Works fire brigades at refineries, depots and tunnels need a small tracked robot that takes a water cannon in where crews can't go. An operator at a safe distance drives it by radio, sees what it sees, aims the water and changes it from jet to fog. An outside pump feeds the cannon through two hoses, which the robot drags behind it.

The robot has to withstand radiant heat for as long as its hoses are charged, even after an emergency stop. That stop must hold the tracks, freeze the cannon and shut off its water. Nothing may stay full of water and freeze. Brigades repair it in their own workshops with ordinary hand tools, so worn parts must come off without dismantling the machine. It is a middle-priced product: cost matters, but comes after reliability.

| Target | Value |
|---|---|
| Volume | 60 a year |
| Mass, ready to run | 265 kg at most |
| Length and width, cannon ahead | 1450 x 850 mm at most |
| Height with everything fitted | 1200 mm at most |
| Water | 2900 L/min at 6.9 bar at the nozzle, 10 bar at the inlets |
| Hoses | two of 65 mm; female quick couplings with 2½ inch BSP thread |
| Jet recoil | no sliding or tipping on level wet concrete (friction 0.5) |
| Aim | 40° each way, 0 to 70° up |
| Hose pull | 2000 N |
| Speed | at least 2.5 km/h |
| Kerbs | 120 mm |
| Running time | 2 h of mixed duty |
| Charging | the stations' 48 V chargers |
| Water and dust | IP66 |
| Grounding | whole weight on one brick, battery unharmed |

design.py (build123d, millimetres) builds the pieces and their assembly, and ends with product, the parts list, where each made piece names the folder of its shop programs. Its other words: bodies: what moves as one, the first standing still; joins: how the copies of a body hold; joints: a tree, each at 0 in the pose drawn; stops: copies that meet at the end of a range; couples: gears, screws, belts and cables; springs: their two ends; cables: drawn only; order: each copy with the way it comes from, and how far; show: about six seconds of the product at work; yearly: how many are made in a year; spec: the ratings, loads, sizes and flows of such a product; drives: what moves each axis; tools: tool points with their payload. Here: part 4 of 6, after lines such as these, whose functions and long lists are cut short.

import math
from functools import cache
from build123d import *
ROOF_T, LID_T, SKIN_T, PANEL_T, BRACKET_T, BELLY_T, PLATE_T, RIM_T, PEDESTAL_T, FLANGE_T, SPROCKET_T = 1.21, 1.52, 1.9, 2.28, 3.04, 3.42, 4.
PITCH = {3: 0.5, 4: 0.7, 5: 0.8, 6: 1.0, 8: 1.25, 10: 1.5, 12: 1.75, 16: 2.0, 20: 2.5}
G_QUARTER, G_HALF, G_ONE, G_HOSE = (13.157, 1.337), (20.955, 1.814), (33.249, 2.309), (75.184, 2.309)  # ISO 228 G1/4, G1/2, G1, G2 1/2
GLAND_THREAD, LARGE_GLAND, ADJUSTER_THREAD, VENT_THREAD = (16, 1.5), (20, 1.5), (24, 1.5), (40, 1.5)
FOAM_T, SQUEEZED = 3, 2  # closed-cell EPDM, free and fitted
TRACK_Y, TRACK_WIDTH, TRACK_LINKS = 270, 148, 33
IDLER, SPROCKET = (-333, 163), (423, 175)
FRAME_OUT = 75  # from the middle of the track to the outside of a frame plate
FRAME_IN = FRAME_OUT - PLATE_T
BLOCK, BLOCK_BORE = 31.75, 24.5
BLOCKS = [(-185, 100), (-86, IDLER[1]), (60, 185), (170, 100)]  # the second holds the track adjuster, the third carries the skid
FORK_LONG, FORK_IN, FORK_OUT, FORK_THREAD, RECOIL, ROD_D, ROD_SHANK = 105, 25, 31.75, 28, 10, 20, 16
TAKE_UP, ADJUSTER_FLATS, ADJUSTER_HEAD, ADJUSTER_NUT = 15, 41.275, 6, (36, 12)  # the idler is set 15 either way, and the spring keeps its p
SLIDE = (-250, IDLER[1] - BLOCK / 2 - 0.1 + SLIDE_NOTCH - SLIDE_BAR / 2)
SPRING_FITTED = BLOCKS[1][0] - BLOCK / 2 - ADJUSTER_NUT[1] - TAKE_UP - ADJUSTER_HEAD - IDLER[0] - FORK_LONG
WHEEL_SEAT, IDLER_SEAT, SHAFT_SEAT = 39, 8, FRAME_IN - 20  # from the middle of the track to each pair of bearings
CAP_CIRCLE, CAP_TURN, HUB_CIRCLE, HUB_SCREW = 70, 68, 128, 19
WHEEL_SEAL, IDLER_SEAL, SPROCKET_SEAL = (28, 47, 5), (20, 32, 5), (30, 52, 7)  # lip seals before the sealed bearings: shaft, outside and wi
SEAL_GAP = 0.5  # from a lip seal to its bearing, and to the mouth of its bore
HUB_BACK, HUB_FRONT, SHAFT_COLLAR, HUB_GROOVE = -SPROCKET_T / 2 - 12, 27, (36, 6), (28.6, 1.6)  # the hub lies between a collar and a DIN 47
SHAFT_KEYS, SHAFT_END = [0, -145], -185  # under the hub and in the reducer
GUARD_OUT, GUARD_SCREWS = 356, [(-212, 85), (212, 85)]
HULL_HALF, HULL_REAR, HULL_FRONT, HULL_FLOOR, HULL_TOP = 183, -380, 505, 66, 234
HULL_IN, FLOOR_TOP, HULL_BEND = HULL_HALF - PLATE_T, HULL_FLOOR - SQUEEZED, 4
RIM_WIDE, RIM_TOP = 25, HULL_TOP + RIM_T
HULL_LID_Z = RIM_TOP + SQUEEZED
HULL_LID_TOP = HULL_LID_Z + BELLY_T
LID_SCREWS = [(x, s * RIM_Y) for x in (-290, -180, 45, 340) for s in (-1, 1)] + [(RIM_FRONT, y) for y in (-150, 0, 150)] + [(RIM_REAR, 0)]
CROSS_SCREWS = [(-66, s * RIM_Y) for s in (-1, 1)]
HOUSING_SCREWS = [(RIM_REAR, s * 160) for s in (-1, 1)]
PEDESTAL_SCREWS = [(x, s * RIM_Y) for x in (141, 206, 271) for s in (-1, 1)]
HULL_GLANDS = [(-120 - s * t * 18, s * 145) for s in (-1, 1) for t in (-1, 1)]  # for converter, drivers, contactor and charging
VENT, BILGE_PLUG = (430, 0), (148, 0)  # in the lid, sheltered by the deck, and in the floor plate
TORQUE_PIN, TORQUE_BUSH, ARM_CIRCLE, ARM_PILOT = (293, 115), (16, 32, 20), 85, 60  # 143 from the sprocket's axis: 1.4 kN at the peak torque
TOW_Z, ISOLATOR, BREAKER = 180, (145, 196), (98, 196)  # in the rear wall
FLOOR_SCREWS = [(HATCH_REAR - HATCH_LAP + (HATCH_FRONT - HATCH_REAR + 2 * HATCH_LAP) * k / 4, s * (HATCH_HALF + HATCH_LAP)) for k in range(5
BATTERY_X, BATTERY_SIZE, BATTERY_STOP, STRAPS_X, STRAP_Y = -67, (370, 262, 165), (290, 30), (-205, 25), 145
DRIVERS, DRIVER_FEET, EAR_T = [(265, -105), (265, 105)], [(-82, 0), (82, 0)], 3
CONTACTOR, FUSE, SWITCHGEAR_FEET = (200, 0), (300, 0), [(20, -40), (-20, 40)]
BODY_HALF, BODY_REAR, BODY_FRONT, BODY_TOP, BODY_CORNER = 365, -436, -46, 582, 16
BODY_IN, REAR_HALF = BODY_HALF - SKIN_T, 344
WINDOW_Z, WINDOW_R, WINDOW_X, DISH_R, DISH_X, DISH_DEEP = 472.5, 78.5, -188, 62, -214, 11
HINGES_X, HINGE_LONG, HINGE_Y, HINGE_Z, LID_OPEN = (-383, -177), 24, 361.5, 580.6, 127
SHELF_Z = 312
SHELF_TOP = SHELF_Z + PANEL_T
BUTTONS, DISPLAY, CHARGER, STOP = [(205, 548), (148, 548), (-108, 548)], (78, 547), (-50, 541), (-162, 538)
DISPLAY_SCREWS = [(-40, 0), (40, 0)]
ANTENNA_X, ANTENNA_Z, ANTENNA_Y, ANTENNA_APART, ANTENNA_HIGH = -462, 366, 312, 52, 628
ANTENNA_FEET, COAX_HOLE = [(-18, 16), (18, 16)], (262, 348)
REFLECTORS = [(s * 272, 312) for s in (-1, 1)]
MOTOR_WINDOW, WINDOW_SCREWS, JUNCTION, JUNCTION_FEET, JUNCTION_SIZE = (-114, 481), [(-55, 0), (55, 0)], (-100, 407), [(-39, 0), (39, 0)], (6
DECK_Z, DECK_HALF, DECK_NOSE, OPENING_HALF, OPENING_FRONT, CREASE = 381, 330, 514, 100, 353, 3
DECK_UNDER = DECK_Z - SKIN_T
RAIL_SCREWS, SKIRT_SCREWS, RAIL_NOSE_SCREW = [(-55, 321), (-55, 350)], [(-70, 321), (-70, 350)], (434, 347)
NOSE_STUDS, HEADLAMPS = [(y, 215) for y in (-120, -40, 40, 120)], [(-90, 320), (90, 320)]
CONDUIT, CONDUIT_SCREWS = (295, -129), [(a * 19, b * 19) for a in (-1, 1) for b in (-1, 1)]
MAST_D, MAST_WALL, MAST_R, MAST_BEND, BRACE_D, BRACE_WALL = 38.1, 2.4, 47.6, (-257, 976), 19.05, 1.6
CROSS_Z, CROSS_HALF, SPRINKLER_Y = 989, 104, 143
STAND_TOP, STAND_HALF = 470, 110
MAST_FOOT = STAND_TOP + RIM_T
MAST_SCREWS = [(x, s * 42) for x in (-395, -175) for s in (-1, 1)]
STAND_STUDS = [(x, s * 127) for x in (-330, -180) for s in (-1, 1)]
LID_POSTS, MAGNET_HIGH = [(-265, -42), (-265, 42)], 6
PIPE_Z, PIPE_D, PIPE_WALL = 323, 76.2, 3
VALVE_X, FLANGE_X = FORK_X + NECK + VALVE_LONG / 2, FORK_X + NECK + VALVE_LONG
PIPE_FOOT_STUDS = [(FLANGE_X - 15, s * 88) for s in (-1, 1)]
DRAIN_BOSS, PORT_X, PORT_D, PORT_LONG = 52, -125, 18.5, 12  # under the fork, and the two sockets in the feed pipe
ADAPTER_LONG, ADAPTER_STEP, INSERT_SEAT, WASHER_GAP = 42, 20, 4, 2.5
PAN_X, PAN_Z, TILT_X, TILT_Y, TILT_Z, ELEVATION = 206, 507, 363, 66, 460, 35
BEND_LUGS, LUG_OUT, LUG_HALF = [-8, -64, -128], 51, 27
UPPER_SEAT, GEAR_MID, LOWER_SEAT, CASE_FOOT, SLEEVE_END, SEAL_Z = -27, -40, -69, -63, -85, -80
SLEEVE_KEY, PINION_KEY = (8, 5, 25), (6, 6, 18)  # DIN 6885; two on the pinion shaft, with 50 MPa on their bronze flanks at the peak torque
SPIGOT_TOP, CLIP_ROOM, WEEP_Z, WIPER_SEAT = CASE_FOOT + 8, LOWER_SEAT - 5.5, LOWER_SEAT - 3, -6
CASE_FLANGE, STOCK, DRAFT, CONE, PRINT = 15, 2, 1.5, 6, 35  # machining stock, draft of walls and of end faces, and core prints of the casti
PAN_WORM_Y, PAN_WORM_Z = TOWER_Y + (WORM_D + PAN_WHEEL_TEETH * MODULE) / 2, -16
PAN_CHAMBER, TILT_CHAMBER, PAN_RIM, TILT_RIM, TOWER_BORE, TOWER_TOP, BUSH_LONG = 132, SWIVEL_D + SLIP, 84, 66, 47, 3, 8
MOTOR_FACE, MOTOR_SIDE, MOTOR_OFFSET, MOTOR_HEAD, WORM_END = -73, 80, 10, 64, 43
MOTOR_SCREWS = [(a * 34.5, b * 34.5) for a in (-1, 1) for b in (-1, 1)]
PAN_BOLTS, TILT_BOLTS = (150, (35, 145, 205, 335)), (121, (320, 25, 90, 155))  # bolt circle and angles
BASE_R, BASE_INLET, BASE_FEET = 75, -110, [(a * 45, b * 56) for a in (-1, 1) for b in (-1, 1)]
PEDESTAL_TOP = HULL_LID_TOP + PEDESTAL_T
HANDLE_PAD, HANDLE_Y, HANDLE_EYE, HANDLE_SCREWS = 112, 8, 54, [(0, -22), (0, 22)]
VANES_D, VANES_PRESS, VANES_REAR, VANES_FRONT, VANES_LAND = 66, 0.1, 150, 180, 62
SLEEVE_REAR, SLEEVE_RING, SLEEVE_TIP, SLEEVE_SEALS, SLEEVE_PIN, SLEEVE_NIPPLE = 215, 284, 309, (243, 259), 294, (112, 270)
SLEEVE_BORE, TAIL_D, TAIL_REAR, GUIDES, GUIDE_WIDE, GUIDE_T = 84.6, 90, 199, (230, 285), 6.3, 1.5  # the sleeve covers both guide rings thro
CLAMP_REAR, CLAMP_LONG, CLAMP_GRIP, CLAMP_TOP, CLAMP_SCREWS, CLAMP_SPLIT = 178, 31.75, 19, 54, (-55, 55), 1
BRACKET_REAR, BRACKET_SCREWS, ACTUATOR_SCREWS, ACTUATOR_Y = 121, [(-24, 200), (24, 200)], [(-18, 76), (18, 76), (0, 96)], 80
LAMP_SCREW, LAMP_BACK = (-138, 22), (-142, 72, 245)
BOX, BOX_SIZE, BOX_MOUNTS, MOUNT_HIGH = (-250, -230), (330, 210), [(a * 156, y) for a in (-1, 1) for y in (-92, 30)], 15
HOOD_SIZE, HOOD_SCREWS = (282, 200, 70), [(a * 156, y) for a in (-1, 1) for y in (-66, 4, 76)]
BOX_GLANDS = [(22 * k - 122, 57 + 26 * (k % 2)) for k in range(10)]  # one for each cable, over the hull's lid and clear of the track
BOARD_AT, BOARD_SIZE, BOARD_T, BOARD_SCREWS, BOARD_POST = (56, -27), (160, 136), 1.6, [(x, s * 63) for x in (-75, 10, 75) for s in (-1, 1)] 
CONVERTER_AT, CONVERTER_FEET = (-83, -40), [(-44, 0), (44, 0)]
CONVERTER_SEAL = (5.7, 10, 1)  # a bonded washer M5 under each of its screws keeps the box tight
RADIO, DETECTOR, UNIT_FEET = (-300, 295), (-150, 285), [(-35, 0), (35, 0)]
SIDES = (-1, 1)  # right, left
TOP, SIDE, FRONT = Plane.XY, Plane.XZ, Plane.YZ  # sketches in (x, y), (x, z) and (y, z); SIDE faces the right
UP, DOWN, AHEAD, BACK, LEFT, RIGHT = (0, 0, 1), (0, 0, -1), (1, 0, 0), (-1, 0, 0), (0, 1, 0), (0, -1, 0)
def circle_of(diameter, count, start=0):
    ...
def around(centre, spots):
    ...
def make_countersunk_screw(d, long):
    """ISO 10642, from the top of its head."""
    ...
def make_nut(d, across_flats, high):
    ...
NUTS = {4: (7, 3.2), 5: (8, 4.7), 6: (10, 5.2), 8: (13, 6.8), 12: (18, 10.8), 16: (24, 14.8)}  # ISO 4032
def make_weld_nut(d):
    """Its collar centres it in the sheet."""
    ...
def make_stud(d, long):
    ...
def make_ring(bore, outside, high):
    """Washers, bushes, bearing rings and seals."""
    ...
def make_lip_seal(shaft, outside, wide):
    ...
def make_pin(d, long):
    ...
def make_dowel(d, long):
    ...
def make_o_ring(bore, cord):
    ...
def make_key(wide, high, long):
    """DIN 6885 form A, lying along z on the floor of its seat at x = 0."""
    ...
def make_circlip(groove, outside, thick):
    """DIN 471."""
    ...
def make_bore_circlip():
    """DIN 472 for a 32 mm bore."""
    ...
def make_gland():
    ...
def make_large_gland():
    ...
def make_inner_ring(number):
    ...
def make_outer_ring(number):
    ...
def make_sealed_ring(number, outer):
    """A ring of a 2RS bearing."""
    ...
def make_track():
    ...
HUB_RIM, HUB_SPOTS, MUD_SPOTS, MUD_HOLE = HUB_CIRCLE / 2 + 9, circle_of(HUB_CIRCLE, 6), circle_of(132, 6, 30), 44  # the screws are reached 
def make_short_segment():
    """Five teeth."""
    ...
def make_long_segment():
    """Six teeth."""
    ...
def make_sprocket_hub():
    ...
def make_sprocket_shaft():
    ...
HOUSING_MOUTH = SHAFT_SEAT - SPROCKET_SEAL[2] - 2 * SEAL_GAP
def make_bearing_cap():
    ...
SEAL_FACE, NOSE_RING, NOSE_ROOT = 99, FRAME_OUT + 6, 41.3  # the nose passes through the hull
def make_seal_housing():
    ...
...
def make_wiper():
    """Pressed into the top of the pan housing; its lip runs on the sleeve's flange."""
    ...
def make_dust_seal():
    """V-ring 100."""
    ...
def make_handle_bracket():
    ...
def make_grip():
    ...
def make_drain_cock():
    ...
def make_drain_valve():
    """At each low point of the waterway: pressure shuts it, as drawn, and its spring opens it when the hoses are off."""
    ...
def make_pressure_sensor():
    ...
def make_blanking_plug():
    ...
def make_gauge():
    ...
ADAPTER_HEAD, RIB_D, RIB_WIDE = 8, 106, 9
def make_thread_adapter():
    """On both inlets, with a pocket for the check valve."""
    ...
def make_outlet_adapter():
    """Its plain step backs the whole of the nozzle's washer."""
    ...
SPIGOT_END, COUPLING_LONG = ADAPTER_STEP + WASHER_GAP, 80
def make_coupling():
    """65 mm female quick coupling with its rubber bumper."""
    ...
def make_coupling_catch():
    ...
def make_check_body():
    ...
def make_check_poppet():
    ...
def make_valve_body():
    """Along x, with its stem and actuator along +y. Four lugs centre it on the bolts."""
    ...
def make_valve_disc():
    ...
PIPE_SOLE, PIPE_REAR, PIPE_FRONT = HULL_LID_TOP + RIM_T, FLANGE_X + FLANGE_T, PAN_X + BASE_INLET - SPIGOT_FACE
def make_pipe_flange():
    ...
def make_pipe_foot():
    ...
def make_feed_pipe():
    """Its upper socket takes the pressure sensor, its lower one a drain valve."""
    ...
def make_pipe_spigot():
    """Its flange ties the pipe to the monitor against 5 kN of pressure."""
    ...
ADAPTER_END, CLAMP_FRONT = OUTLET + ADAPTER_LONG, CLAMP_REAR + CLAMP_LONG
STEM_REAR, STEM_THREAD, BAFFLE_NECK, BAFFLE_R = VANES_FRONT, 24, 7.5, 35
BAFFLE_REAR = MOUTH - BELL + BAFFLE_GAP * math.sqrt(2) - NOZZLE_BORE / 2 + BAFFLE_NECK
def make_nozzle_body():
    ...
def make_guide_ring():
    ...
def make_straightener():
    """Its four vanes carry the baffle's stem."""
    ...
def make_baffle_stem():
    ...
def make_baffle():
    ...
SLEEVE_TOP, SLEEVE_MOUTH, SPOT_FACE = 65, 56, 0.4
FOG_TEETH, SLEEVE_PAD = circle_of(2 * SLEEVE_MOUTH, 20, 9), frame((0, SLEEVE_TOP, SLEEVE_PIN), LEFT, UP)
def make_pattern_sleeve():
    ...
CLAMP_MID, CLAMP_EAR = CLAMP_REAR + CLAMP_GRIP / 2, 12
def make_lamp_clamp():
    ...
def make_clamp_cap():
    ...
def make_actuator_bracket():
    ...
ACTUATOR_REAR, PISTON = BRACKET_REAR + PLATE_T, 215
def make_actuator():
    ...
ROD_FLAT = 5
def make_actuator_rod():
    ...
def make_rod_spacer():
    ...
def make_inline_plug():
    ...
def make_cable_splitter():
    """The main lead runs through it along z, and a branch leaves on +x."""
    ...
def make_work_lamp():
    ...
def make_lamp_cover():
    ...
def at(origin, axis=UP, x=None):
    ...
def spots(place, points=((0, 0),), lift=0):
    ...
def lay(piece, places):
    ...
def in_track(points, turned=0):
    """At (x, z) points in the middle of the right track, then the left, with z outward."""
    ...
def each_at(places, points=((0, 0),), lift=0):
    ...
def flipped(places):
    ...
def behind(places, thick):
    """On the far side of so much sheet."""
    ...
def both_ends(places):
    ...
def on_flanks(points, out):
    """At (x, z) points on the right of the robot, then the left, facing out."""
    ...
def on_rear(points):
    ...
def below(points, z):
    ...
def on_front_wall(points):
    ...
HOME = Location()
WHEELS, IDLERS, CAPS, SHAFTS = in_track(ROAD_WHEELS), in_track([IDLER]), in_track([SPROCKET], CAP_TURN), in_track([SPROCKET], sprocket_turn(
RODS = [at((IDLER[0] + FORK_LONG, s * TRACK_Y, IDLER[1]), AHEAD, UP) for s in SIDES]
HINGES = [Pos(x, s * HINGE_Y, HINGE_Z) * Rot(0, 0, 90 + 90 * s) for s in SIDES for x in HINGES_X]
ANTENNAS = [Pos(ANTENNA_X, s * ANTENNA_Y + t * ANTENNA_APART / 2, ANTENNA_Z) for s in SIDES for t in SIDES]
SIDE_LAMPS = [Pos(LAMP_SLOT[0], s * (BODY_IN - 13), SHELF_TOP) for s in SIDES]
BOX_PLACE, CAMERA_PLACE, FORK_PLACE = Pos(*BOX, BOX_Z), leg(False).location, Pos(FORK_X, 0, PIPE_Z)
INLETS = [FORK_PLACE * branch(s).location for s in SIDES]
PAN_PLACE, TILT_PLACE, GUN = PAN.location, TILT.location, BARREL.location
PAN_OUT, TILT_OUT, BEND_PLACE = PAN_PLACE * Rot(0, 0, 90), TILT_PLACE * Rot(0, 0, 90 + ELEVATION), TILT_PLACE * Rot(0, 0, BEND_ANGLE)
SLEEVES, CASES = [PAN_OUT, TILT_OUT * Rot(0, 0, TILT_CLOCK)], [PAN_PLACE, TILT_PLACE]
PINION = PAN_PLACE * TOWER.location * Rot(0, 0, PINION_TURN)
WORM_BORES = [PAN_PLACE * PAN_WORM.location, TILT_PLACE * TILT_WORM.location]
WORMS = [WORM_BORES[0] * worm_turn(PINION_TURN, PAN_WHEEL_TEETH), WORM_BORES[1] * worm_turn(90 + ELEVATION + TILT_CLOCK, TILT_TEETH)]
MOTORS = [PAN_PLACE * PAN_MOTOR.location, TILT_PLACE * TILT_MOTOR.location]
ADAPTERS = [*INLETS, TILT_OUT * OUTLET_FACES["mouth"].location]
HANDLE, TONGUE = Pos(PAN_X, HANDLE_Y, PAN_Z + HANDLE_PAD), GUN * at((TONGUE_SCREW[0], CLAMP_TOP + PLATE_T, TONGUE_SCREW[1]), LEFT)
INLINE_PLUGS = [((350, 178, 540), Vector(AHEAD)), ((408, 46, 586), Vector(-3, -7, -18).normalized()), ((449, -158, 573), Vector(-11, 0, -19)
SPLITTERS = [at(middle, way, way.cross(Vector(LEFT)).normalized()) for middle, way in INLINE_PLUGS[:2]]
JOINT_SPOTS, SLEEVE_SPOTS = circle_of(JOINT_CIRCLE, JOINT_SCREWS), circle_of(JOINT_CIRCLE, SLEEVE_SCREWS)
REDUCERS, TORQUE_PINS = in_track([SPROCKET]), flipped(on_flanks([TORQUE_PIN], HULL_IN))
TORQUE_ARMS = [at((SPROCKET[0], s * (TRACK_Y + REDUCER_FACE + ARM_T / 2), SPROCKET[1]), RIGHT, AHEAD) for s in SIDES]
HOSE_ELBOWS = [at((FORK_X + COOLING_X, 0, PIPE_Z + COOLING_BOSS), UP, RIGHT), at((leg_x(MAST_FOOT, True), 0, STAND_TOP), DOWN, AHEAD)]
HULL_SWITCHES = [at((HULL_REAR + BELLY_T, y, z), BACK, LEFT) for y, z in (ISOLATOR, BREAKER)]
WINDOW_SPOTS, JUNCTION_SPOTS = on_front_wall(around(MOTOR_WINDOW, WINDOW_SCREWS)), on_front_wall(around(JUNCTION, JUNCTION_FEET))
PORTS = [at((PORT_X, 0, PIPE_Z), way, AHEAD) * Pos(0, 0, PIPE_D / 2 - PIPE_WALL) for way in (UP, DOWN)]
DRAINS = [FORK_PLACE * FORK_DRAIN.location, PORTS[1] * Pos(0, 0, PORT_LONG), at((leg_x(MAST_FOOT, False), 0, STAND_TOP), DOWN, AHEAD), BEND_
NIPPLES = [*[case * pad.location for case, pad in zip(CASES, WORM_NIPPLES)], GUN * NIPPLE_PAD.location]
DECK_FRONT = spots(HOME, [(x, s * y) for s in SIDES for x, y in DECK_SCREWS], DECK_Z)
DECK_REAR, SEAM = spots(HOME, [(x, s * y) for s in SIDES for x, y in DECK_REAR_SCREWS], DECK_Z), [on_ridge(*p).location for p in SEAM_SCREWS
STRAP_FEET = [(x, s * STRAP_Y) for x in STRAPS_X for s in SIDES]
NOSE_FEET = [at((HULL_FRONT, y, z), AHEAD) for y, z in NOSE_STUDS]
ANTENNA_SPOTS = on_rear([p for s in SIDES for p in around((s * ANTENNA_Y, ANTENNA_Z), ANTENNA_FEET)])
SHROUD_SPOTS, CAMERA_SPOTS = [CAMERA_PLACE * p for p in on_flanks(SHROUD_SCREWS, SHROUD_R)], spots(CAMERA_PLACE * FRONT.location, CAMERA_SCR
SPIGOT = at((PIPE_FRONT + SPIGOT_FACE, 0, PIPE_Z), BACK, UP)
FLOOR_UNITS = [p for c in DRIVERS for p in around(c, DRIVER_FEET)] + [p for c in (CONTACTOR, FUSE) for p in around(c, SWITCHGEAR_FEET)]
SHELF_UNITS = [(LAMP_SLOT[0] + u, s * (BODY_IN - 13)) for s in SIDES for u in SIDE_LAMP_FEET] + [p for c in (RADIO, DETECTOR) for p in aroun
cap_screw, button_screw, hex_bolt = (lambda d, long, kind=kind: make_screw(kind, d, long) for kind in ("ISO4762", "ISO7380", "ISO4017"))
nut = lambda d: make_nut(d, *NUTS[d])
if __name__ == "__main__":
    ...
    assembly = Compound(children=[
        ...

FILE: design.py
        *lay(make_shaft_boss(), on_flanks([SPROCKET], HULL_HALF)),  # Shaft boss
        HOME * make_tow_doubler(),  # Tow doubler-1
        HOME * make_hull_rim(),  # Hull rim-1
        *lay(make_blind_nut(), spots(HOME, RIM_SCREWS, RIM_TOP) + below(FLOOR_SCREWS, HULL_FLOOR)),  # Blind nut
        *lay(make_torque_pin(), TORQUE_PINS),  # Torque pin
        HOME * make_floor_plate(),  # Floor plate-1
        HOME * make_floor_gasket(),  # Floor gasket-1
        *lay(make_countersunk_screw(6, 16), below(FLOOR_SCREWS, FLOOR_UNDER + 0.2)),  # Floor screw
        at((*BILGE_PLUG, FLOOR_UNDER), DOWN) * make_bilge_plug(),  # Bilge plug-1
        HOME * make_hull_gasket(),  # Hull gasket-1
        HOME * make_hull_lid(),  # Hull lid-1
        *[Pos(0, s * (HULL_HALF - SKIN_T / 2), 0) * make_well_wall() for s in SIDES],  # Well wall
        *lay(cap_screw(6, 12), spots(HOME, LID_SCREWS, HULL_LID_TOP)),  # Hull lid screw
        *lay(make_gland(), spots(HOME, HULL_GLANDS[:3], HULL_LID_TOP) + flipped(spots(BOX_PLACE, BOX_GLANDS))),  # Cable gland
        *lay(make_nut(16, 20, 4.5), below(HULL_GLANDS[:3], HULL_LID_Z)),  # Gland nut
        Pos(*HULL_GLANDS[3], HULL_LID_TOP) * make_large_gland(),  # Charging gland-1
        at((*HULL_GLANDS[3], HULL_LID_Z), DOWN, AHEAD) * make_nut(LARGE_GLAND[0], 24, 4.5),  # Charging gland nut-1
        Pos(*VENT, HULL_LID_TOP) * make_hull_vent(),  # Hull vent-1
        at((*VENT, HULL_LID_Z), DOWN, AHEAD) * make_nut(VENT_THREAD[0], 46, 5),  # Vent nut-1
        at((HULL_REAR, 0, TOW_Z), BACK) * make_ring(16.7, 24, 1.5),  # Tow eye seal-1
        at((HULL_REAR - 1.5, 0, TOW_Z), BACK, LEFT) * make_tow_eye(),  # Tow eye-1
        at((TOW_SEAT, 0, TOW_Z), AHEAD) * nut(16),  # Tow eye nut-1
        HULL_SWITCHES[0] * make_isolator(),  # Isolator-1
        HULL_SWITCHES[0] * Pos(0, 0, BELLY_T) * make_nut(30, 36, 5),  # Isolator nut-1
        HULL_SWITCHES[1] * make_control_breaker(),  # Control breaker-1
        HULL_SWITCHES[1] * Pos(0, 0, BELLY_T) * make_nut(12, 16, 5),  # Breaker nut-1
        *[Pos(BATTERY_X + s * (BATTERY_SIZE[0] / 2 + 0.5 + RIM_T / 2), 0, FLOOR_TOP) * make_battery_stop() for s in SIDES],  # Battery stop
        Pos(BATTERY_X, 0, FLOOR_TOP) * make_battery_pad(),  # Battery pad-1
        Pos(BATTERY_X, 0, BATTERY_Z) * make_battery(),  # Battery-1
        *[Pos(x, 0, FLOOR_TOP) * make_battery_strap() for x in STRAPS_X],  # Battery strap
        *lay(make_stud(6, 10), spots(HOME, STRAP_FEET, FLOOR_TOP)),  # Strap stud
        *lay(nut(6), spots(HOME, STRAP_FEET, FLOOR_TOP + PANEL_T)),  # Strap nut
        *lay(make_motor_driver(), spots(HOME, DRIVERS, FLOOR_TOP)),  # Motor driver
        Pos(*CONTACTOR, FLOOR_TOP) * make_contactor(),  # Contactor-1
        Pos(*FUSE, FLOOR_TOP) * make_fuse(),  # Main fuse-1
        *lay(make_stud(5, 10), spots(HOME, FLOOR_UNITS, FLOOR_TOP)),  # Floor stud
        *lay(nut(5), spots(HOME, FLOOR_UNITS, FLOOR_TOP + EAR_T)),  # Floor nut
        *lay(make_drive_motor(), REDUCERS),  # Drive motor
        *lay(make_drive_quill(), SHAFTS),  # Drive quill
        *lay(cap_screw(10, 25), behind(SHAFTS, QUILL_WEB - SHAFT_END)),  # Quill screw
        *lay(make_torque_arm(), TORQUE_ARMS),  # Torque arm
        *lay(make_dowel(8, 20), each_at(REDUCERS, ARM_DOWELS, REDUCER_FACE - DOWEL_DEEP)),  # Arm dowel
        *lay(hex_bolt(8, 25), each_at(REDUCERS, ARM_BOLTS, REDUCER_FACE + ARM_T)),  # Arm bolt
        *lay(make_torque_bush(), each_at(TORQUE_PINS, lift=PIN_COLLAR + TORQUE_BUSH[2] / 2)),  # Torque bush
        *lay(make_ring(8.4, 24, 2), each_at(TORQUE_PINS, lift=PIN_COLLAR + TORQUE_BUSH[2])),  # Torque washer
        *lay(cap_screw(8, 16), each_at(TORQUE_PINS, lift=PIN_COLLAR + TORQUE_BUSH[2] + 2)),  # Torque screw

        *[Pos(0, s * TRACK_Y, 0) * make_track() for s in SIDES],  # Track
        *[Pos(0, s * (TRACK_Y - FRAME_IN - PLATE_T / 2), 0) * make_inner_plate() for s in SIDES],  # Inner plate
        HOME * make_right_outer_plate(),  # Right outer plate-1
        HOME * make_left_outer_plate(),  # Left outer plate-1
        *lay(make_frame_block(), [p * Rot(0, 0, 90 * (k % len(BLOCKS) == 2)) for k, p in enumerate(in_track(BLOCKS))]),  # Frame block
        *lay(button_screw(10, 20), each_at(in_track(BLOCKS), lift=FRAME_OUT)),  # Frame screw
        *lay(make_ring(10.7, 17, 1.5), flipped(on_flanks(BLOCKS, HULL_IN))),  # Frame seal
        *lay(hex_bolt(10, 40), behind(on_flanks(BLOCKS, HULL_IN), 1.5)),  # Frame bolt
        *[at((SLIDE[0], s * TRACK_Y, SLIDE[1]), LEFT, UP) * make_slide_bar() for s in SIDES],  # Slide bar
        *lay(button_screw(8, 16), each_at(both_ends(in_track([SLIDE])), lift=FRAME_OUT)),  # Slide bar screw
        *[at((BLOCKS[2][0], s * TRACK_Y, BLOCKS[2][1]), RIGHT, AHEAD) * make_track_skid() for s in SIDES],  # Track skid
        *lay(make_skid_bush(), below([(BLOCKS[2][0], s * TRACK_Y) for s in SIDES], BLOCKS[2][1] - BLOCK / 2)),  # Skid bush
        *lay(hex_bolt(12, 60), below([(BLOCKS[2][0], s * TRACK_Y) for s in SIDES], BLOCKS[2][1] - BLOCK / 2 - SKID_SEAT)),  # Skid bolt
        *lay(make_road_wheel(), WHEELS),  # Road wheel
        *lay(make_wheel_axle(), WHEELS),  # Wheel axle
        *lay(make_sealed_ring("6204", False), each_at(both_ends(WHEELS), lift=WHEEL_SEAT)),  # Wheel bearing inner
        *lay(make_sealed_ring("6204", True), each_at(both_ends(WHEELS), lift=WHEEL_SEAT)),  # Wheel bearing outer
        *lay(make_wheel_spacer(), both_ends(WHEELS)),  # Wheel spacer
        *lay(make_lip_seal(*WHEEL_SEAL), each_at(both_ends(WHEELS), lift=WHEEL_FACE + SEAL_GAP)),  # Wheel seal
        *lay(make_ring(8.4, 24, 2), each_at(WHEELS, lift=FRAME_OUT)),  # Axle washer
        *lay(cap_screw(8, 160), each_at(WHEELS, lift=FRAME_OUT + 2)),  # Axle screw
        *lay(make_weld_nut(8), behind(WHEELS, FRAME_OUT)),  # Axle nut
        *lay(make_idler(), IDLERS),  # Idler
        *lay(make_idler_axle(), IDLERS),  # Idler axle
        *lay(make_sealed_ring("6002", False), each_at(both_ends(IDLERS), lift=IDLER_SEAT)),  # Idler bearing inner
        *lay(make_sealed_ring("6002", True), each_at(both_ends(IDLERS), lift=IDLER_SEAT)),  # Idler bearing outer
        *lay(make_idler_spacer(), both_ends(IDLERS)),  # Idler spacer
        *lay(make_lip_seal(*IDLER_SEAL), each_at(both_ends(IDLERS), lift=IDLER_FACE + SEAL_GAP)),  # Idler seal
        *lay(make_idler_fork(), IDLERS),  # Idler fork
        *lay(make_ring(13, 24, 2.5), each_at(both_ends(IDLERS), lift=FORK_OUT)),  # Idler washer
        *lay(nut(12), each_at(both_ends(IDLERS), lift=FORK_OUT + 2.5)),  # Idler nut
        *lay(make_push_rod(), RODS),  # Push rod
        *lay(make_recoil_spring(), RODS),  # Recoil spring
        *lay(make_track_adjuster(), each_at(RODS, lift=SPRING_FITTED)),  # Track adjuster
        *[at((BLOCKS[1][0], s * TRACK_Y, BLOCKS[1][1]), way, UP) * Pos(0, 0, BLOCK / 2) * make_nut(ADJUSTER_THREAD[0], *ADJUSTER_NUT) for s in SIDES for way in (BACK, AHEAD)],  # Adjuster nut
        *lay(nut(ROD_SHANK), each_at(RODS, lift=ROD_NUT)),  # Preload nut
        *lay(make_nut(ROD_SHANK, 24, 8), each_at(RODS, lift=ROD_NUT + NUTS[ROD_SHANK][1])),  # Jam nut
        *lay(make_short_segment(), SHAFTS),  # Short segment
        *lay(make_long_segment(), SHAFTS),  # Long segment
        *lay(make_sprocket_hub(), SHAFTS),  # Sprocket hub
        *lay(cap_screw(8, 30), each_at(SHAFTS, HUB_SPOTS, SPROCKET_T / 2)),  # Sprocket screw
        *lay(make_pin(8, 10), [p * at((0, 14.98 + 10, HUB_SCREW), LEFT) for p in SHAFTS]),  # Hub set screw
        *lay(make_circlip(HUB_GROOVE[0], 37, 1.5), each_at(SHAFTS, lift=HUB_FRONT + 0.05)),  # Hub circlip
        *lay(make_sprocket_shaft(), SHAFTS),  # Sprocket shaft
        *[p * Pos(radius - 4, 0, z) * make_key(8, 7, 40) for p in SHAFTS for radius, z in zip((15, 12.5), SHAFT_KEYS)],  # Shaft key
        *lay(make_sealed_ring("6205", False), each_at(both_ends(CAPS), lift=SHAFT_SEAT)),  # Shaft bearing inner
        *lay(make_sealed_ring("6205", True), each_at(both_ends(CAPS), lift=SHAFT_SEAT)),  # Shaft bearing outer
        *lay(make_lip_seal(*SPROCKET_SEAL), each_at(both_ends(CAPS), lift=HOUSING_MOUTH + SEAL_GAP)),  # Sprocket seal
        *lay(make_bearing_cap(), CAPS),  # Bearing cap
        *lay(make_seal_housing(), flipped(CAPS)),  # Seal housing
        *lay(make_o_ring(41, 3), behind(CAPS, NOSE_RING)),  # Hull O-ring
        *lay(make_ring(24.6, 35, 7), each_at(flipped(CAPS), lift=SEAL_FACE - 7)),  # Shaft seal
        *lay(cap_screw(8, 20), each_at(both_ends(CAPS), circle_of(CAP_CIRCLE, 3), FRAME_OUT)),  # Cap screw
        HOME * make_right_guard(),  # Right guard-1
        HOME * make_left_guard(),  # Left guard-1
        *lay(make_guard_standoff(), on_flanks(GUARD_SCREWS, TRACK_Y + FRAME_OUT)),  # Guard standoff
        *lay(button_screw(6, 10), on_flanks(GUARD_SCREWS, GUARD_OUT)),  # Guard screw

        HOME * make_cross_member(),  # Cross member-1
        at((CROSS_WEB + BRACKET_T, *LOOM_HOLE), AHEAD) * make_grommet(40, BRACKET_T),  # Loom grommet-1
        *lay(cap_screw(6, 16), spots(HOME, CROSS_SCREWS, HULL_LID_TOP + BRACKET_T)),  # Cross member screw
        HOME * make_right_housing_side(),  # Right housing side-1
        HOME * make_left_housing_side(),  # Left housing side-1
        *[at((0, s * BODY_HALF, WINDOW_Z), (0, -s, 0), AHEAD) * make_side_panel() for s in SIDES],  # Side panel
        HOME * make_front_wall(),  # Front wall-1
        *lay(make_weld_nut(5), behind(WINDOW_SPOTS + JUNCTION_SPOTS, SKIN_T)),  # Wall nut
        *lay(make_window_cover(), on_front_wall([MOTOR_WINDOW])),  # Window cover
        *lay(make_junction_box(), on_front_wall([JUNCTION])),  # Junction box
        *lay(button_screw(5, 10), each_at(WINDOW_SPOTS, lift=SKIN_T) + each_at(JUNCTION_SPOTS, lift=EAR_T)),  # Wall screw
        HOME * make_control_strip(),  # Control strip-1
        HOME * make_rear_panel(),  # Rear panel-1
        *lay(make_reflector(), on_rear(REFLECTORS)),  # Reflector
        *[Pos(0, s * (HULL_HALF - 3), 0) * make_housing_gusset() for s in SIDES],  # Housing gusset
        *lay(make_shelf(), [HOME, Pos(0, 0, SHELF_Z + SHELF_TOP) * Rot(180, 0, 0)]),  # Shelf
        *lay(cap_screw(6, 14), spots(HOME, HOUSING_SCREWS, HULL_LID_TOP + PANEL_T)),  # Housing screw
        *lay(button_screw(4, 10), on_flanks(SKIRT_SCREWS, BODY_HALF)),  # Skirt screw
        *lay(make_weld_nut(4), behind(on_flanks(SKIRT_SCREWS + RAIL_SCREWS, BODY_IN), BRACKET_T)),  # Flank nut
        HOME * make_right_lid(),  # Right lid-1
        HOME * make_left_lid(),  # Left lid-1
        *lay(make_hinge_leaf(), HINGES),  # Hinge leaf
        *lay(make_hinge_flap(), HINGES),  # Hinge flap
        *[p * FRONT.offset(-HINGE_LONG / 2).location * make_dowel(2.5, HINGE_LONG) for p in HINGES],  # Hinge pin
        *[Pos(BODY_REAR, s * ANTENNA_Y, ANTENNA_Z) * make_antenna_bracket() for s in SIDES],  # Antenna bracket
        *lay(button_screw(5, 10), each_at(ANTENNA_SPOTS, lift=PANEL_T)),  # Antenna bracket screw
        *lay(make_weld_nut(5), behind(ANTENNA_SPOTS, PANEL_T)),  # Antenna bracket nut
        *lay(make_antenna(), ANTENNAS),  # Antenna
        *lay(make_nut(16, 24, 8), each_at(flipped(ANTENNAS), lift=PANEL_T)),  # Antenna nut
        *lay(make_grommet(14, PANEL_T), on_rear([(s * COAX_HOLE[0], COAX_HOLE[1]) for s in SIDES])),  # Grommet
        *lay(make_button(), on_rear(BUTTONS)),  # Push button
        *lay(make_stop_button(), on_rear([STOP])),  # Stop button
        *lay(make_stop_guard(), [p * Rot(0, 0, 90) for p in on_rear([STOP])]),  # Stop guard
        *lay(make_nut(22, 25, 4), each_at(flipped(on_rear([*BUTTONS, STOP])), lift=SKIN_T)),  # Button nut
        *lay(make_charge_socket(), on_rear([CHARGER])),  # Charge socket
        *lay(make_socket_cap(), on_rear([CHARGER])),  # Socket cap
        *lay(make_nut(30, 36, 5), each_at(flipped(on_rear([CHARGER])), lift=SKIN_T)),  # Socket nut
        *lay(make_display(), on_rear([DISPLAY])),  # Battery display
        *lay(cap_screw(3, 6), each_at(flipped(on_rear([DISPLAY])), DISPLAY_SCREWS, SKIN_T)),  # Display screw
        *lay(make_side_lamp(), SIDE_LAMPS),  # Side lamp
        Pos(*RADIO, SHELF_TOP) * make_radio(),  # Radio-1
        Pos(*DETECTOR, SHELF_TOP) * make_gas_detector(),  # Gas detector-1
        *lay(button_screw(5, 10), below(SHELF_UNITS, SHELF_Z)),  # Shelf screw
        *lay(make_rubber_mount(), spots(BOX_PLACE, BOX_MOUNTS, -MOUNT_HIGH)),  # Box mount
        *lay(nut(5), below(around(BOX, BOX_MOUNTS), SHELF_Z)),  # Mount nut
        BOX_PLACE * make_box_base(),  # Box base-1
        BOX_PLACE * Pos(0, 0, RIM_T - SQUEEZED) * make_box_gasket(),  # Box gasket-1
        *lay(button_screw(5, 12), spots(BOX_PLACE, BOX_MOUNTS, RIM_T)),  # Mount screw
        BOX_PLACE * Pos(*CONVERTER_AT, RIM_T) * make_converter(),  # Converter-1
        *lay(make_ring(*CONVERTER_SEAL), flipped(spots(BOX_PLACE, around(CONVERTER_AT, CONVERTER_FEET)))),  # Converter seal
        *lay(button_screw(5, 14), flipped(spots(BOX_PLACE, around(CONVERTER_AT, CONVERTER_FEET), -CONVERTER_SEAL[2]))),  # Converter screw
        *lay(make_board_post(), spots(BOX_PLACE, around(BOARD_AT, BOARD_SCREWS), RIM_T)),  # Board post
        BOX_PLACE * Pos(*BOARD_AT, RIM_T + BOARD_POST) * make_controller_board(),  # Controller board-1
        *lay(cap_screw(3, 6), spots(BOX_PLACE, around(BOARD_AT, BOARD_SCREWS), RIM_T + BOARD_POST + BOARD_T)),  # Board screw
        BOX_PLACE * Pos(0, 0, RIM_T) * make_box_hood(),  # Box hood-1
        *[BOX_PLACE * Pos(0, s * (HOOD_SIZE[1] - LID_T) / 2, RIM_T) * make_hood_side() for s in SIDES],  # Hood side
        *lay(button_screw(5, 8), spots(BOX_PLACE, HOOD_SCREWS, RIM_T + LID_T)),  # Hood screw

        HOME * make_nose(),  # Nose-1
        HOME * make_nose_plate(),  # Nose plate-1
        *lay(make_stud(6, 10), NOSE_FEET),  # Nose stud
        *lay(nut(6), each_at(NOSE_FEET, lift=BRACKET_T)),  # Nose nut
        *[at((NOSE_FACE, y, z), AHEAD) * make_headlamp() for y, z in HEADLAMPS],  # Headlamp
        *[at((HULL_FRONT, y, z), BACK) * make_nut(16, 24, 8) for y, z in HEADLAMPS],  # Headlamp nut
        HOME * make_right_deck(),  # Right deck-1
        HOME * make_left_deck(),  # Left deck-1
        HOME * make_seam_strap(),  # Seam strap-1
        *lay(button_screw(5, 8), DECK_FRONT),  # Nose plate screw
        *lay(button_screw(5, 10), DECK_REAR + SEAM),  # Deck screw
        *lay(make_weld_nut(5), behind(DECK_REAR, SKIN_T + BRACKET_T) + behind(SEAM, SKIN_T + PANEL_T)),  # Deck nut
        Pos(*CONDUIT, DECK_Z) * make_conduit_plate(),  # Conduit plate-1
        Pos(*CONDUIT, DECK_Z + BRACKET_T) * make_deck_socket(),  # Deck socket-1
        at((*CONDUIT, DECK_UNDER), DOWN) * make_nut(30, 36, 5),  # Deck socket nut-1
        *lay(button_screw(4, 10), spots(HOME, around(CONDUIT, CONDUIT_SCREWS), DECK_Z + BRACKET_T)),  # Conduit screw
        *lay(nut(4), below(around(CONDUIT, CONDUIT_SCREWS), DECK_UNDER)),  # Conduit nut
        HOME * make_right_rail(),  # Right rail-1

        HOME * make_left_rail(),  # Left rail-1
        *lay(button_screw(4, 10), on_flanks(RAIL_SCREWS, BODY_HALF)),  # Rail screw
        *lay(button_screw(6, 10), on_flanks([RAIL_NOSE_SCREW], BODY_HALF)),  # Rail nose screw
        *lay(make_weld_nut(6), behind(on_flanks([RAIL_NOSE_SCREW], BODY_IN), BRACKET_T)),  # Rail nut

        HOME * make_right_mast_stand(),  # Right mast stand-1
        HOME * make_left_mast_stand(),  # Left mast stand-1
        *lay(make_stud(8, 12), spots(HOME, STAND_STUDS, HULL_LID_TOP)),  # Stand stud
        *lay(nut(8), spots(HOME, STAND_STUDS, HULL_LID_TOP + BELLY_T)),  # Stand nut
        HOME * make_mast_foot(),  # Mast foot-1
        *lay(cap_screw(8, 16), spots(HOME, MAST_SCREWS, MAST_FOOT)),  # Mast screw
        *lay(make_weld_nut(8), below(MAST_SCREWS, STAND_TOP - BELLY_T)),  # Mast nut
        *lay(make_lid_post(), spots(HOME, LID_POSTS, MAST_FOOT)),  # Lid post
        *lay(make_lid_magnet(), spots(HOME, LID_POSTS, MAST_FOOT + POST_HIGH)),  # Lid magnet
        HOME * make_mast_hoop(),  # Mast hoop-1
        brace_line(0)[0].location * make_upper_brace(),  # Upper brace-1
        brace_line(1)[0].location * make_middle_brace(),  # Middle brace-1
        brace_line(2)[0].location * make_lower_brace(),  # Lower brace-1
        at((MAST_BEND[0], 0, CROSS_Z), LEFT, UP) * make_cross_tube(),  # Cross tube-1
        *lay(make_tube_plug(), on_flanks([(MAST_BEND[0], CROSS_Z)], CROSS_HALF)),  # Tube plug
        *[at((MAST_BEND[0], s * SPRINKLER_Y, CROSS_Z), UP, (0, -s, 0)) * make_pipe_elbow() for s in SIDES],  # Sprinkler elbow
        *[Pos(MAST_BEND[0], s * SPRINKLER_Y, CROSS_Z + 23) * make_sprinkler() for s in SIDES],  # Sprinkler
        *lay(make_hose_elbow(), HOSE_ELBOWS),  # Hose elbow
        *[p * at((0, 0, HOSE_AXIS), AHEAD) * make_hose_ferrule() for p in HOSE_ELBOWS],  # Hose ferrule
        CAMERA_PLACE * make_camera_bracket(),  # Camera bracket-1
        CAMERA_PLACE * make_camera(),  # Camera-1
        CAMERA_PLACE * make_camera_visor(),  # Camera visor-1
        *lay(cap_screw(4, 12), each_at(CAMERA_SPOTS, lift=4)),  # Camera screw
        *lay(make_weld_nut(4), behind(CAMERA_SPOTS + SHROUD_SPOTS, BRACKET_T)),  # Bracket nut
        CAMERA_PLACE * make_camera_shroud(),  # Camera shroud-1
        *lay(button_screw(4, 8), each_at(SHROUD_SPOTS, lift=LID_T)),  # Shroud screw

        FORK_PLACE * make_y_piece(),  # Y-piece-1
        *lay(make_thread_adapter(), INLETS),  # Thread adapter
        ADAPTERS[2] * make_outlet_adapter(),  # Outlet adapter-1
        *lay(cap_screw(4, 16), each_at(ADAPTERS, JOINT_SPOTS, ADAPTER_HEAD)),  # Adapter screw
        *lay(make_o_ring(75, 3), each_at(ADAPTERS, lift=-5.5)),  # Adapter O-ring
        *lay(make_ring(62, 75, 3), each_at(INLETS, lift=ADAPTER_STEP - 0.25)),  # Hose washer
        ADAPTERS[2] * Pos(0, 0, ADAPTER_STEP - 0.25) * make_ring(VANES_D, 75, 3),  # Nozzle washer-1
        *lay(make_check_body(), INLETS),  # Check valve
        *lay(make_check_poppet(), INLETS),  # Check poppet
        *lay(make_coupling(), INLETS),  # Coupling
        *[p * Rot(0, 0, turned) * make_coupling_catch() for p in INLETS for turned in (85, 205, 325)],  # Coupling catch
        Pos(VALVE_X, 0, PIPE_Z) * make_valve_body(),  # Main valve-1
        Pos(VALVE_X, 0, PIPE_Z) * make_valve_disc(),  # Valve disc-1
        Pos(FLANGE_X, 0, PIPE_Z) * make_pipe_flange(),  # Pipe flange-1
        *lay(hex_bolt(16, 80), spots(at((PIPE_REAR, 0, PIPE_Z), AHEAD, LEFT), VALVE_BOLTS)),  # Valve bolt
        HOME * make_pipe_foot(),  # Pipe foot-1
        *lay(make_stud(8, 16), spots(HOME, PIPE_FOOT_STUDS, HULL_LID_TOP)),  # Pipe stud
        *lay(make_ring(8.4, 16, 1.6), spots(HOME, PIPE_FOOT_STUDS, PIPE_SOLE)),  # Pipe washer
        *lay(nut(8), spots(HOME, PIPE_FOOT_STUDS, PIPE_SOLE + 1.6)),  # Pipe nut
        at((PIPE_REAR, 0, PIPE_Z), AHEAD, UP) * make_feed_pipe(),  # Feed pipe-1
        at((PIPE_FRONT, 0, PIPE_Z), AHEAD, UP) * make_pipe_spigot(),  # Pipe spigot-1
        *lay(make_ring(G_QUARTER[0], PORT_D, PORT_LONG), PORTS),  # Pipe socket
        PORTS[0] * Pos(0, 0, PORT_LONG) * make_pressure_sensor(),  # Pressure sensor-1
        *lay(make_drain_valve(), DRAINS),  # Drain valve
        SPIGOT * Pos(0, 0, -5.5) * make_o_ring(75, 3),  # Pipe O-ring-1
        *lay(cap_screw(4, 16), spots(SPIGOT, JOINT_SPOTS, ADAPTER_HEAD)),  # Spigot screw

        HOME * make_pedestal(),  # Pedestal-1
        *lay(cap_screw(6, 20), spots(HOME, PEDESTAL_SCREWS, PEDESTAL_TOP)),  # Pedestal screw
        PAN_PLACE * make_monitor_base(),  # Monitor base-1
        *lay(make_countersunk_screw(10, 25), below(around((PAN_X, 0), BASE_FEET), HULL_LID_TOP + 0.2)),  # Base screw
        PAN_PLACE * BASE_FACES["drain"].location * make_drain_cock(),  # Drain cock-1
        PAN_PLACE * BASE_FACES["plug"].location * make_blanking_plug(),  # Blanking plug-1
        PAN_PLACE * make_pan_housing(),  # Pan housing-1
        *lay(cap_screw(6, 60), spots(PAN_PLACE, bolt_spots(PAN_BOLTS), PAN_WORM_Z - 1)),  # Pan housing screw
        TILT_PLACE * make_tilt_housing(),  # Tilt housing-1
        *lay(cap_screw(6, 25), flipped(spots(TILT_PLACE, bolt_spots(TILT_BOLTS), CASE_FOOT - CASE_FLANGE + 1))),  # Tilt housing screw
        *lay(make_swivel_sleeve(), SLEEVES),  # Swivel sleeve
        *lay(cap_screw(4, 14), flipped(each_at(SLEEVES, SLEEVE_SPOTS, -5.5))),  # Sleeve screw
        *lay(make_o_ring(75, 3), each_at(SLEEVES, lift=5.5)),  # Swivel O-ring
        *lay(make_o_ring(79, 3), each_at(CASES, lift=SEAL_Z)),  # Running O-ring
        *lay(make_sealed_ring("6916", False), [p * Pos(0, 0, z) for p in SLEEVES for z in (UPPER_SEAT, LOWER_SEAT)]),  # Swivel bearing inner
        *lay(make_sealed_ring("6916", True), [p * Pos(0, 0, z) for p in SLEEVES for z in (UPPER_SEAT, LOWER_SEAT)]),  # Swivel bearing outer
        *lay(make_key(*SLEEVE_KEY), each_at(SLEEVES, [(37.5, 0)], GEAR_MID)),  # Sleeve key
        *lay(make_circlip(76.5, 89, 2.5), each_at(SLEEVES, lift=LOWER_SEAT - 2.5)),  # Circlip
        SLEEVES[0] * Pos(0, 0, GEAR_MID) * make_pan_gear(),  # Pan gear-1
        SLEEVES[1] * Pos(0, 0, GEAR_MID) * make_tilt_wheel(),  # Tilt wheel-1
        PINION * Pos(0, 0, GEAR_MID) * make_pinion_shaft(),  # Pinion shaft-1
        PINION * Pos(0, 0, PAN_WORM_Z) * make_pan_wheel(),  # Pan wheel-1
        *[PINION * Rot(0, 0, turned) * Pos(KEY_FLOOR, 0, GEAR_MID + KEY_MID) * make_key(*PINION_KEY) for turned in (0, 180)],  # Pinion key
        *lay(make_ring(12, 16, BUSH_LONG), [PINION * Pos(0, 0, z) for z in (GEAR_MID + PINION_FOOT - 0.1, CAP_UNDER - 0.1)]),  # Pinion bush
        PINION * make_tower_cap(),  # Tower cap-1
        *lay(make_worm(), WORMS),  # Worm
        *lay(make_inner_ring("6201"), each_at(WORMS, lift=WORM_SEAT - 10)),  # Thrust bearing inner
        *lay(make_outer_ring("6201"), each_at(WORMS, lift=WORM_SEAT - 10)),  # Thrust bearing outer
        *lay(make_bore_circlip(), each_at(WORM_BORES, lift=WORM_SEAT + 0.05)),  # Worm circlip
        *lay(make_ring(16.6, 32.1, 5), each_at(WORM_BORES, lift=WORM_END - 5)),  # Worm seal
        *lay(make_inner_ring("6804"), each_at(WORMS, lift=WORM_BACK)),  # Worm bearing inner
        *lay(make_outer_ring("6804"), each_at(WORMS, lift=WORM_BACK)),  # Worm bearing outer
        *lay(make_override_nut(), WORMS),  # Override nut
        *[p * at((0, -9, NUT_PIN), LEFT) * make_dowel(3, 18) for p in WORMS],  # Override pin
        MOTORS[0] * make_gearmotor(),  # Pan motor-1
        WORMS[0] * Pos(0, 0, MOTOR_FACE) * make_motor_shaft(),  # Pan motor shaft-1
        MOTORS[1] * make_tilt_motor(),  # Tilt motor-1
        WORMS[1] * Pos(0, 0, MOTOR_FACE) * make_motor_shaft(),  # Tilt motor shaft-1
        *lay(cap_screw(5, 70), flipped(each_at(MOTORS, around((MOTOR_OFFSET, 0), MOTOR_SCREWS), -MOTOR_HEAD))),  # Motor screw
        *lay(make_grease_nipple(), NIPPLES),  # Grease nipple
        NIPPLES[2] * make_nipple_cap(),  # Nipple cap-1
        PAN_PLACE * Pos(0, 0, WIPER_SEAT) * make_wiper(),  # Pan seal-1
        TILT_PLACE * make_dust_seal(),  # Dust seal-1
        PAN_OUT * make_pan_elbow(),  # Pan elbow-1
        PAN_OUT * COLLAR_SCREW.location * cap_screw(3, 5),  # Collar screw-1
        BEND_PLACE * make_return_bend(),  # Return bend-1
        *lay(cap_screw(5, 8), [PAN_OUT * ELBOW_LUG.location, *spots(BEND_PLACE * BEND_LUG_FACE.location, [(z, 0) for z in BEND_LUGS])]),  # Lug screw
        HANDLE * make_handle_bracket(),  # Handle bracket-1
        *lay(cap_screw(5, 20), spots(HANDLE, [(v, u) for u, v in HANDLE_SCREWS], 11)),  # Handle screw
        HANDLE * at((0, 12, HANDLE_EYE), LEFT) * make_ring(10.5, 30, 2.5),  # Grip washer-1
        HANDLE * at((0, 14.5, HANDLE_EYE), LEFT) * make_grip(),  # Grip-1
        HANDLE * at((0, -12, HANDLE_EYE), RIGHT) * button_screw(10, 40),  # Grip screw-1

        TILT_OUT * make_outlet_elbow(),  # Outlet elbow-1
        TILT_OUT * OUTLET_FACES["gauge"].location * make_gauge(),  # Pressure gauge-1
        GUN * make_straightener(),  # Straightener-1
        GUN * make_baffle_stem(),  # Baffle stem-1
        GUN * make_baffle(),  # Baffle-1
        GUN * make_nozzle_body(),  # Nozzle body-1
        *lay(make_o_ring(79, 3), [GUN * Pos(0, 0, z) for z in SLEEVE_SEALS]),  # Nozzle O-ring
        *lay(make_guide_ring(), [GUN * Pos(0, 0, z) for z in GUIDES]),  # Guide ring
        GUN * make_pattern_sleeve(),  # Pattern sleeve-1
        GUN * make_lamp_clamp(),  # Lamp clamp-1
        GUN * make_clamp_cap(),  # Clamp cap-1
        *[GUN * at((x, -CLAMP_EAR, CLAMP_MID), RIGHT) * cap_screw(6, 25) for x in CLAMP_SCREWS],  # Clamp screw
        GUN * make_actuator_bracket(),  # Actuator bracket-1
        *[GUN * at((x, CLAMP_TOP + PLATE_T, z), LEFT) * cap_screw(5, 12) for x, z in BRACKET_SCREWS],  # Bracket screw
        TONGUE * nut(6),  # Tongue nut-1
        TONGUE * Pos(0, 0, NUTS[6][1]) * cap_screw(6, 12),  # Tongue screw-1
        GUN * make_actuator(),  # Nozzle actuator-1
        GUN * make_actuator_rod(),  # Actuator rod-1
        *lay(cap_screw(5, 12), flipped(spots(GUN, ACTUATOR_SCREWS, BRACKET_REAR))),  # Actuator screw
        GUN * SLEEVE_PAD.offset(-SPOT_FACE).location * make_rod_spacer(),  # Rod spacer-1
        GUN * at((0, ACTUATOR_Y + ROD_FLAT, SLEEVE_PIN), LEFT) * cap_screw(6, 30),  # Rod screw-1
        *lay(make_cable_splitter(), SPLITTERS),  # Cable splitter
        at(*INLINE_PLUGS[2]) * make_inline_plug(),  # Inline plug-1
        GUN * make_work_lamp(),  # Work lamp-1
        GUN * make_lamp_cover(),  # Lamp cover-1
        GUN * at((*LAMP_SCREW, CLAMP_REAR), DOWN) * cap_screw(8, 45),  # Lamp screw-1
    ])


# ---- Product

RED, GREY, BLACK, SILVER = "#dc0f1c paint", "#3f4752 paint", "black paint", "#b9bdc6 paint"
STEEL, SHEET, SHAFT_STEEL = "mild steel S235", "steel DC01", "steel C45"
STAINLESS, ALUMINIUM, CAST, BRONZE = "stainless steel 304", "aluminium 6061-T6", "aluminium A356", "phosphor bronze"
TRACKS = ((0, "right"), (1, "left"))
MAIN_VALVE = "wafer butterfly valve DN80 PN16, EPDM seat, centring lugs, with modulating actuator 24 V 30 W, CAN, IP67, that shuts on its own capacitor without power"


def made(material, finish, *names, **words):
    return {name: {"folder": name.lower().replace(" ", "_").replace("-", "_"), "material": material, "finish": finish, **words} for name in names}


def bought(title, *names, **words):
    return {name: {"bought": title, **words} for name in names}


def thread(male, size, long, plane=TOP, points=((0, 0),)):
    """Threads that run down from a plane."""
    d, pitch = size if isinstance(size, tuple) else (size, PITCH[size])
    return [{"male": male, "d": d, "pitch": pitch, "from": list(plane.from_local_coords((u, v, 0))), "to": list(plane.from_local_coords((u, v, -long)))} for u, v in points]


def feet(points):
    return thread(False, 5, -9, TOP, points)


def copies(name, count, group=0):
    """That group of so many copies."""
    return [f"{name}-{group * count + k + 1}" for k in range(count)]


def one(name, group=0):
    return f"{name}-{group + 1}"


def rings(name, group):
    return [one(f"{name} inner", group), one(f"{name} outer", group)]


def put(names, way=None, travel=30, **words):
    return {"put": [names] if isinstance(names, str) else names, **({"from": list(way), "travel": travel} if way else {}), **words}


def group(name, *steps):
    return {"group": name, "steps": list(steps)}


def way_in(place, way=UP):
    """A direction of a piece, as it lies in the robot."""
    return spot(place, way) - place.position


def spot(place, point):
    return (place * Pos(*point)).position


PIECES = {
    **made(STEEL, BLACK, "Hull belly", "Hull side", "Hull boss", "Hull rim", "Hull lid", "Well wall", "Pedestal", "Battery strap", "Inner plate", "Right outer plate", "Left outer plate",
           "Frame block", "Cross member", "Shelf", "Right mast stand", "Left mast stand", "Antenna bracket", "Tow doubler", "Shaft boss", "Blind nut",
           "Guard standoff", "Housing gusset", "Battery stop", "Torque arm", "Torque pin"),
    **made("structural steel S355", BLACK, "Floor plate"),
    **made(STEEL, "zinc steel", "Slide bar", "Skid bush"),
    **made("wear steel 450 HB", BLACK, "Short segment", "Long segment"),
    **made(STEEL, RED, "Right guard", "Left guard", "Nose", "Nose plate", "Seam strap", "Actuator bracket"),
    **made(SHEET, RED, "Right housing side", "Left housing side", "Front wall", "Control strip", "Right lid", "Left lid", "Right deck", "Left deck", "Right rail", "Left rail", "Camera shroud",
           "Window cover"),
    **made(SHEET, GREY, "Side panel", "Rear panel"),
    **made(STEEL, BLACK, "Idler fork", threads=thread(False, ROD_D, FORK_THREAD, FRONT.offset(FORK_LONG))),
    **made(SHAFT_STEEL, BLACK, "Road wheel", "Idler", "Sprocket hub", "Bearing cap", "Seal housing"),
    **made(SHAFT_STEEL, "zinc steel", "Wheel axle", "Idler axle", "Sprocket shaft"),
    **made(SHAFT_STEEL, "blackened steel", "Push rod", threads=thread(True, ROD_D, -4 - ROD_REAR, TOP.offset(-4)) + thread(True, ROD_SHANK, ROD_FRONT - ROD_NUT + 4, TOP.offset(ROD_FRONT))),
    **made(SHAFT_STEEL, "zinc steel", "Track adjuster", threads=thread(True, ADJUSTER_THREAD, ADJUSTER_LONG - ADJUSTER_HEAD - 3, TOP.offset(ADJUSTER_LONG))),
    **made("spring steel", BLACK, "Recoil spring"),
    **made("acetal (POM)", "black plastic", "Track skid"),
    **made("foam", "black rubber", "Hull gasket", "Floor gasket", "Box gasket", "Battery pad"),
    **made(ALUMINIUM, "aluminium", "Box base", "Conduit plate"),
    **made("aluminium 5052-H32", "aluminium", "Box hood", "Hood side"),
    **made("FR4", "green plastic", "Controller board"),
    **made(STAINLESS, SILVER, "Mast foot", "Mast hoop", "Upper brace", "Middle brace", "Lower brace", "Cross tube", "Tube plug", "Camera bracket", "Lid post"),
    **made(STAINLESS, "stainless steel", "Pipe flange", "Pipe foot", "Feed pipe", "Pipe spigot", "Swivel sleeve", "Rod spacer", "Wheel spacer", "Idler spacer"),
    **made(CAST, RED, "Y-piece", "Monitor base", "Pan housing", "Tilt housing", "Pan elbow", "Return bend", "Outlet elbow"),
    **made("alloy steel 42CrMo4", "steel", "Pan gear", "Pinion shaft"),
    **made("alloy steel 42CrMo4", "steel", "Worm", threads=thread(True, 10, WORM_TIP - WORM_SEAT - 3, TOP.offset(WORM_TIP))),
    **made("brass C360", "brass", "Override nut", threads=thread(False, 10, WORM_TIP + 2 - WORM_SEAT, TOP.offset(WORM_TIP + 2))),
    **made(ALUMINIUM, BLACK, "Tower cap"),
    **made(ALUMINIUM, BLACK, "Thread adapter", "Outlet adapter", threads=thread(False, G_HOSE, ADAPTER_LONG - ADAPTER_STEP - 5, TOP.offset(ADAPTER_LONG))),
    **made(ALUMINIUM, RED, "Nozzle body", threads=thread(True, G_HOSE, ADAPTER_LONG - SPIGOT_END - 5, TOP.offset(ADAPTER_END - 5))),
    **made(ALUMINIUM, RED, "Pattern sleeve", "Handle bracket"),
    **made(ALUMINIUM, "#7d8794 paint", "Lamp clamp", "Clamp cap"),
    **made(STAINLESS, "stainless steel", "Baffle stem", threads=thread(True, 10, STEM_THREAD - 2.5, TOP.offset(STEM_REAR - 2.5)) + thread(True, 10, 12.5, TOP.offset(BAFFLE_REAR + 15))),
    **made(ALUMINIUM, "black anodised aluminium", "Baffle", threads=thread(False, 10, 17, TOP.offset(BAFFLE_REAR + 17))),
    **made(ALUMINIUM, "black anodised aluminium", "Straightener", threads=thread(False, 10, VANES_FRONT - VANES_REAR, TOP.offset(VANES_FRONT))),

    **bought("steel-cored rubber track band 148 x 64 x 33", "Track", material="rubber", finish="#2b2c2f rubber", grams=10500),
    **bought("brushless geared motor 48 V 1.5 kW, 40:1, hollow shaft, with brake and Hall sensors, IP67", "Drive motor", finish=BLACK, grams=12500,
             threads=thread(False, 8, 18, TOP.offset(REDUCER_FACE), ARM_BOLTS)),
    **bought("brushless geared motor 48 V 1.5 kW, 40:1, hollow shaft, with brake and Hall sensors, IP67", "Drive quill", finish="steel", material="steel"),
    **bought("bonded rubber bush with steel sleeves 16 x 32 x 20, 2 kN", "Torque bush", finish="black rubber", grams=45),
    **bought("geared motor 24 V 60 W, 12.5:1, with multi-turn absolute encoder, CAN, IP67", "Pan motor", finish="#26272b paint", grams=2400),
    **bought("geared motor 24 V 60 W, 12.5:1, with multi-turn absolute encoder, CAN, IP67", "Pan motor shaft", finish="steel", material="steel"),
    **bought("geared motor 24 V 60 W, 36:1, with spring-closed brake, release lever and multi-turn absolute encoder, CAN, IP67", "Tilt motor", finish="#26272b paint", grams=2700),
    **bought("geared motor 24 V 60 W, 36:1, with spring-closed brake, release lever and multi-turn absolute encoder, CAN, IP67", "Tilt motor shaft", finish="steel", material="steel"),
    **bought("throated worm wheel, module 2, 50 teeth, one start right hand, bored 80 and keyed", "Tilt wheel", finish="bronze", material=BRONZE),
    **bought("throated worm wheel, module 2, 20 teeth, one start right hand, bored 20 with two keyways", "Pan wheel", finish="bronze", material=BRONZE),
    **bought("linear actuator 24 V 30 W, 1200 N, 25 mm stroke, with end switches, IP67", "Nozzle actuator", finish="black plastic", grams=780,
             threads=thread(False, 5, -10, TOP.offset(ACTUATOR_REAR), ACTUATOR_SCREWS)),
    **bought("linear actuator 24 V 30 W, 1200 N, 25 mm stroke, with end switches, IP67", "Actuator rod", finish=BLACK, grams=70),
    **bought(MAIN_VALVE, "Main valve", finish="dark blue paint", grams=4600),
    **bought(MAIN_VALVE, "Valve disc", finish="stainless steel", material=STAINLESS, grams=550),
    **bought("insert check valve DN65 PN16", "Check valve", "Check poppet", finish="black plastic", material="acetal (POM)"),
    **bought("female quick hose coupling 65 mm, 2 1/2 inch BSP spigot", "Coupling", finish="#25282d paint", material=ALUMINIUM, threads=thread(True, G_HOSE, ADAPTER_LONG - SPIGOT_END, TOP.offset(ADAPTER_LONG))),
    **bought("female quick hose coupling 65 mm, 2 1/2 inch BSP spigot", "Coupling catch", finish="brass", material="brass"),
    **bought("hose washer 75 x 62 x 3", "Hose washer", finish="black rubber", material="rubber EPDM"),
    **bought("hose washer 75 x 66 x 3", "Nozzle washer", finish="black rubber", material="rubber EPDM"),
    **bought("elbow G1/2 female", "Sprinkler elbow", finish="stainless steel", material=STAINLESS, threads=[t for p in (FRONT, TOP) for t in thread(False, G_HALF, 14, p.offset(23))]),
    **bought("open sprinkler head G1/2", "Sprinkler", finish="brass", material="brass", threads=thread(True, G_HALF, 12)),
    **bought("swivel hose elbow G1/2 x 10", "Hose elbow", finish="brass", material="brass", threads=thread(True, G_HALF, 6)),
    **bought("crimp ferrule for hose 10 x 17, 40 bar", "Hose ferrule", finish="stainless steel", material=STAINLESS),
    **bought("automatic drain cock G1/2", "Drain cock", finish="brass", material="brass", grams=260, threads=thread(True, G_HALF, 12)),
    **bought("automatic drain valve G1/4, shuts at 0.3 bar", "Drain valve", finish="brass", material="brass", threads=thread(True, G_QUARTER, 7)),
    **bought("half socket EN 10241 G1/4", "Pipe socket", finish="stainless steel", material=STAINLESS, threads=thread(False, G_QUARTER, -PORT_LONG)),
    **bought("pressure sensor 16 bar G1/4, 24 V, 4 to 20 mA, IP67", "Pressure sensor", finish="stainless steel", grams=80, threads=thread(True, G_QUARTER, 10)),
    **bought("socket plug DIN 906 R1/4", "Bilge plug", finish="stainless steel", material=STAINLESS, threads=thread(True, G_QUARTER, 10)),
    **bought("blanking plug G1", "Blanking plug", finish="brass", material="brass", threads=thread(True, G_ONE, 11)),
    **bought("pressure gauge 50 mm 16 bar G1/4", "Pressure gauge", finish="stainless steel", grams=120, threads=thread(True, G_QUARTER, 11)),
    **bought("grease nipple DIN 71412 M6", "Grease nipple", finish="zinc steel", threads=thread(True, 6, 4.5)),
    **bought("cap for a grease nipple", "Nipple cap", finish="yellow rubber", material="rubber NBR"),
    **bought("self-adhesive round reflector 54 mm", "Reflector", finish="light grey plastic", material="PC"),
    **bought("eye bolt DIN 580 M16", "Tow eye", finish=RED, material="steel", threads=thread(True, 16, 27)),
    **bought("fluted handle 28 x 104 M10", "Grip", finish="black plastic", grams=70, threads=thread(False, 10, -20)),
    **bought("weld-on hinge leaf 24 mm, two knuckles", "Hinge leaf", finish=RED, material=STEEL),
    **bought("weld-on hinge leaf 24 mm, one knuckle", "Hinge flap", finish=RED, material=STEEL),

    **bought("LiFePO4 battery 48 V 60 Ah 100 A with BMS, thermistor and fused charging port", "Battery", finish="dark blue plastic", grams=27000),
    **bought("brushless motor driver 48 V 50 A, CAN, with precharge and brake output", "Motor driver", finish="aluminium", grams=700),
    **bought("contactor 48 V 150 A, coil 24 V 4 W", "Contactor", finish="black plastic", grams=430),
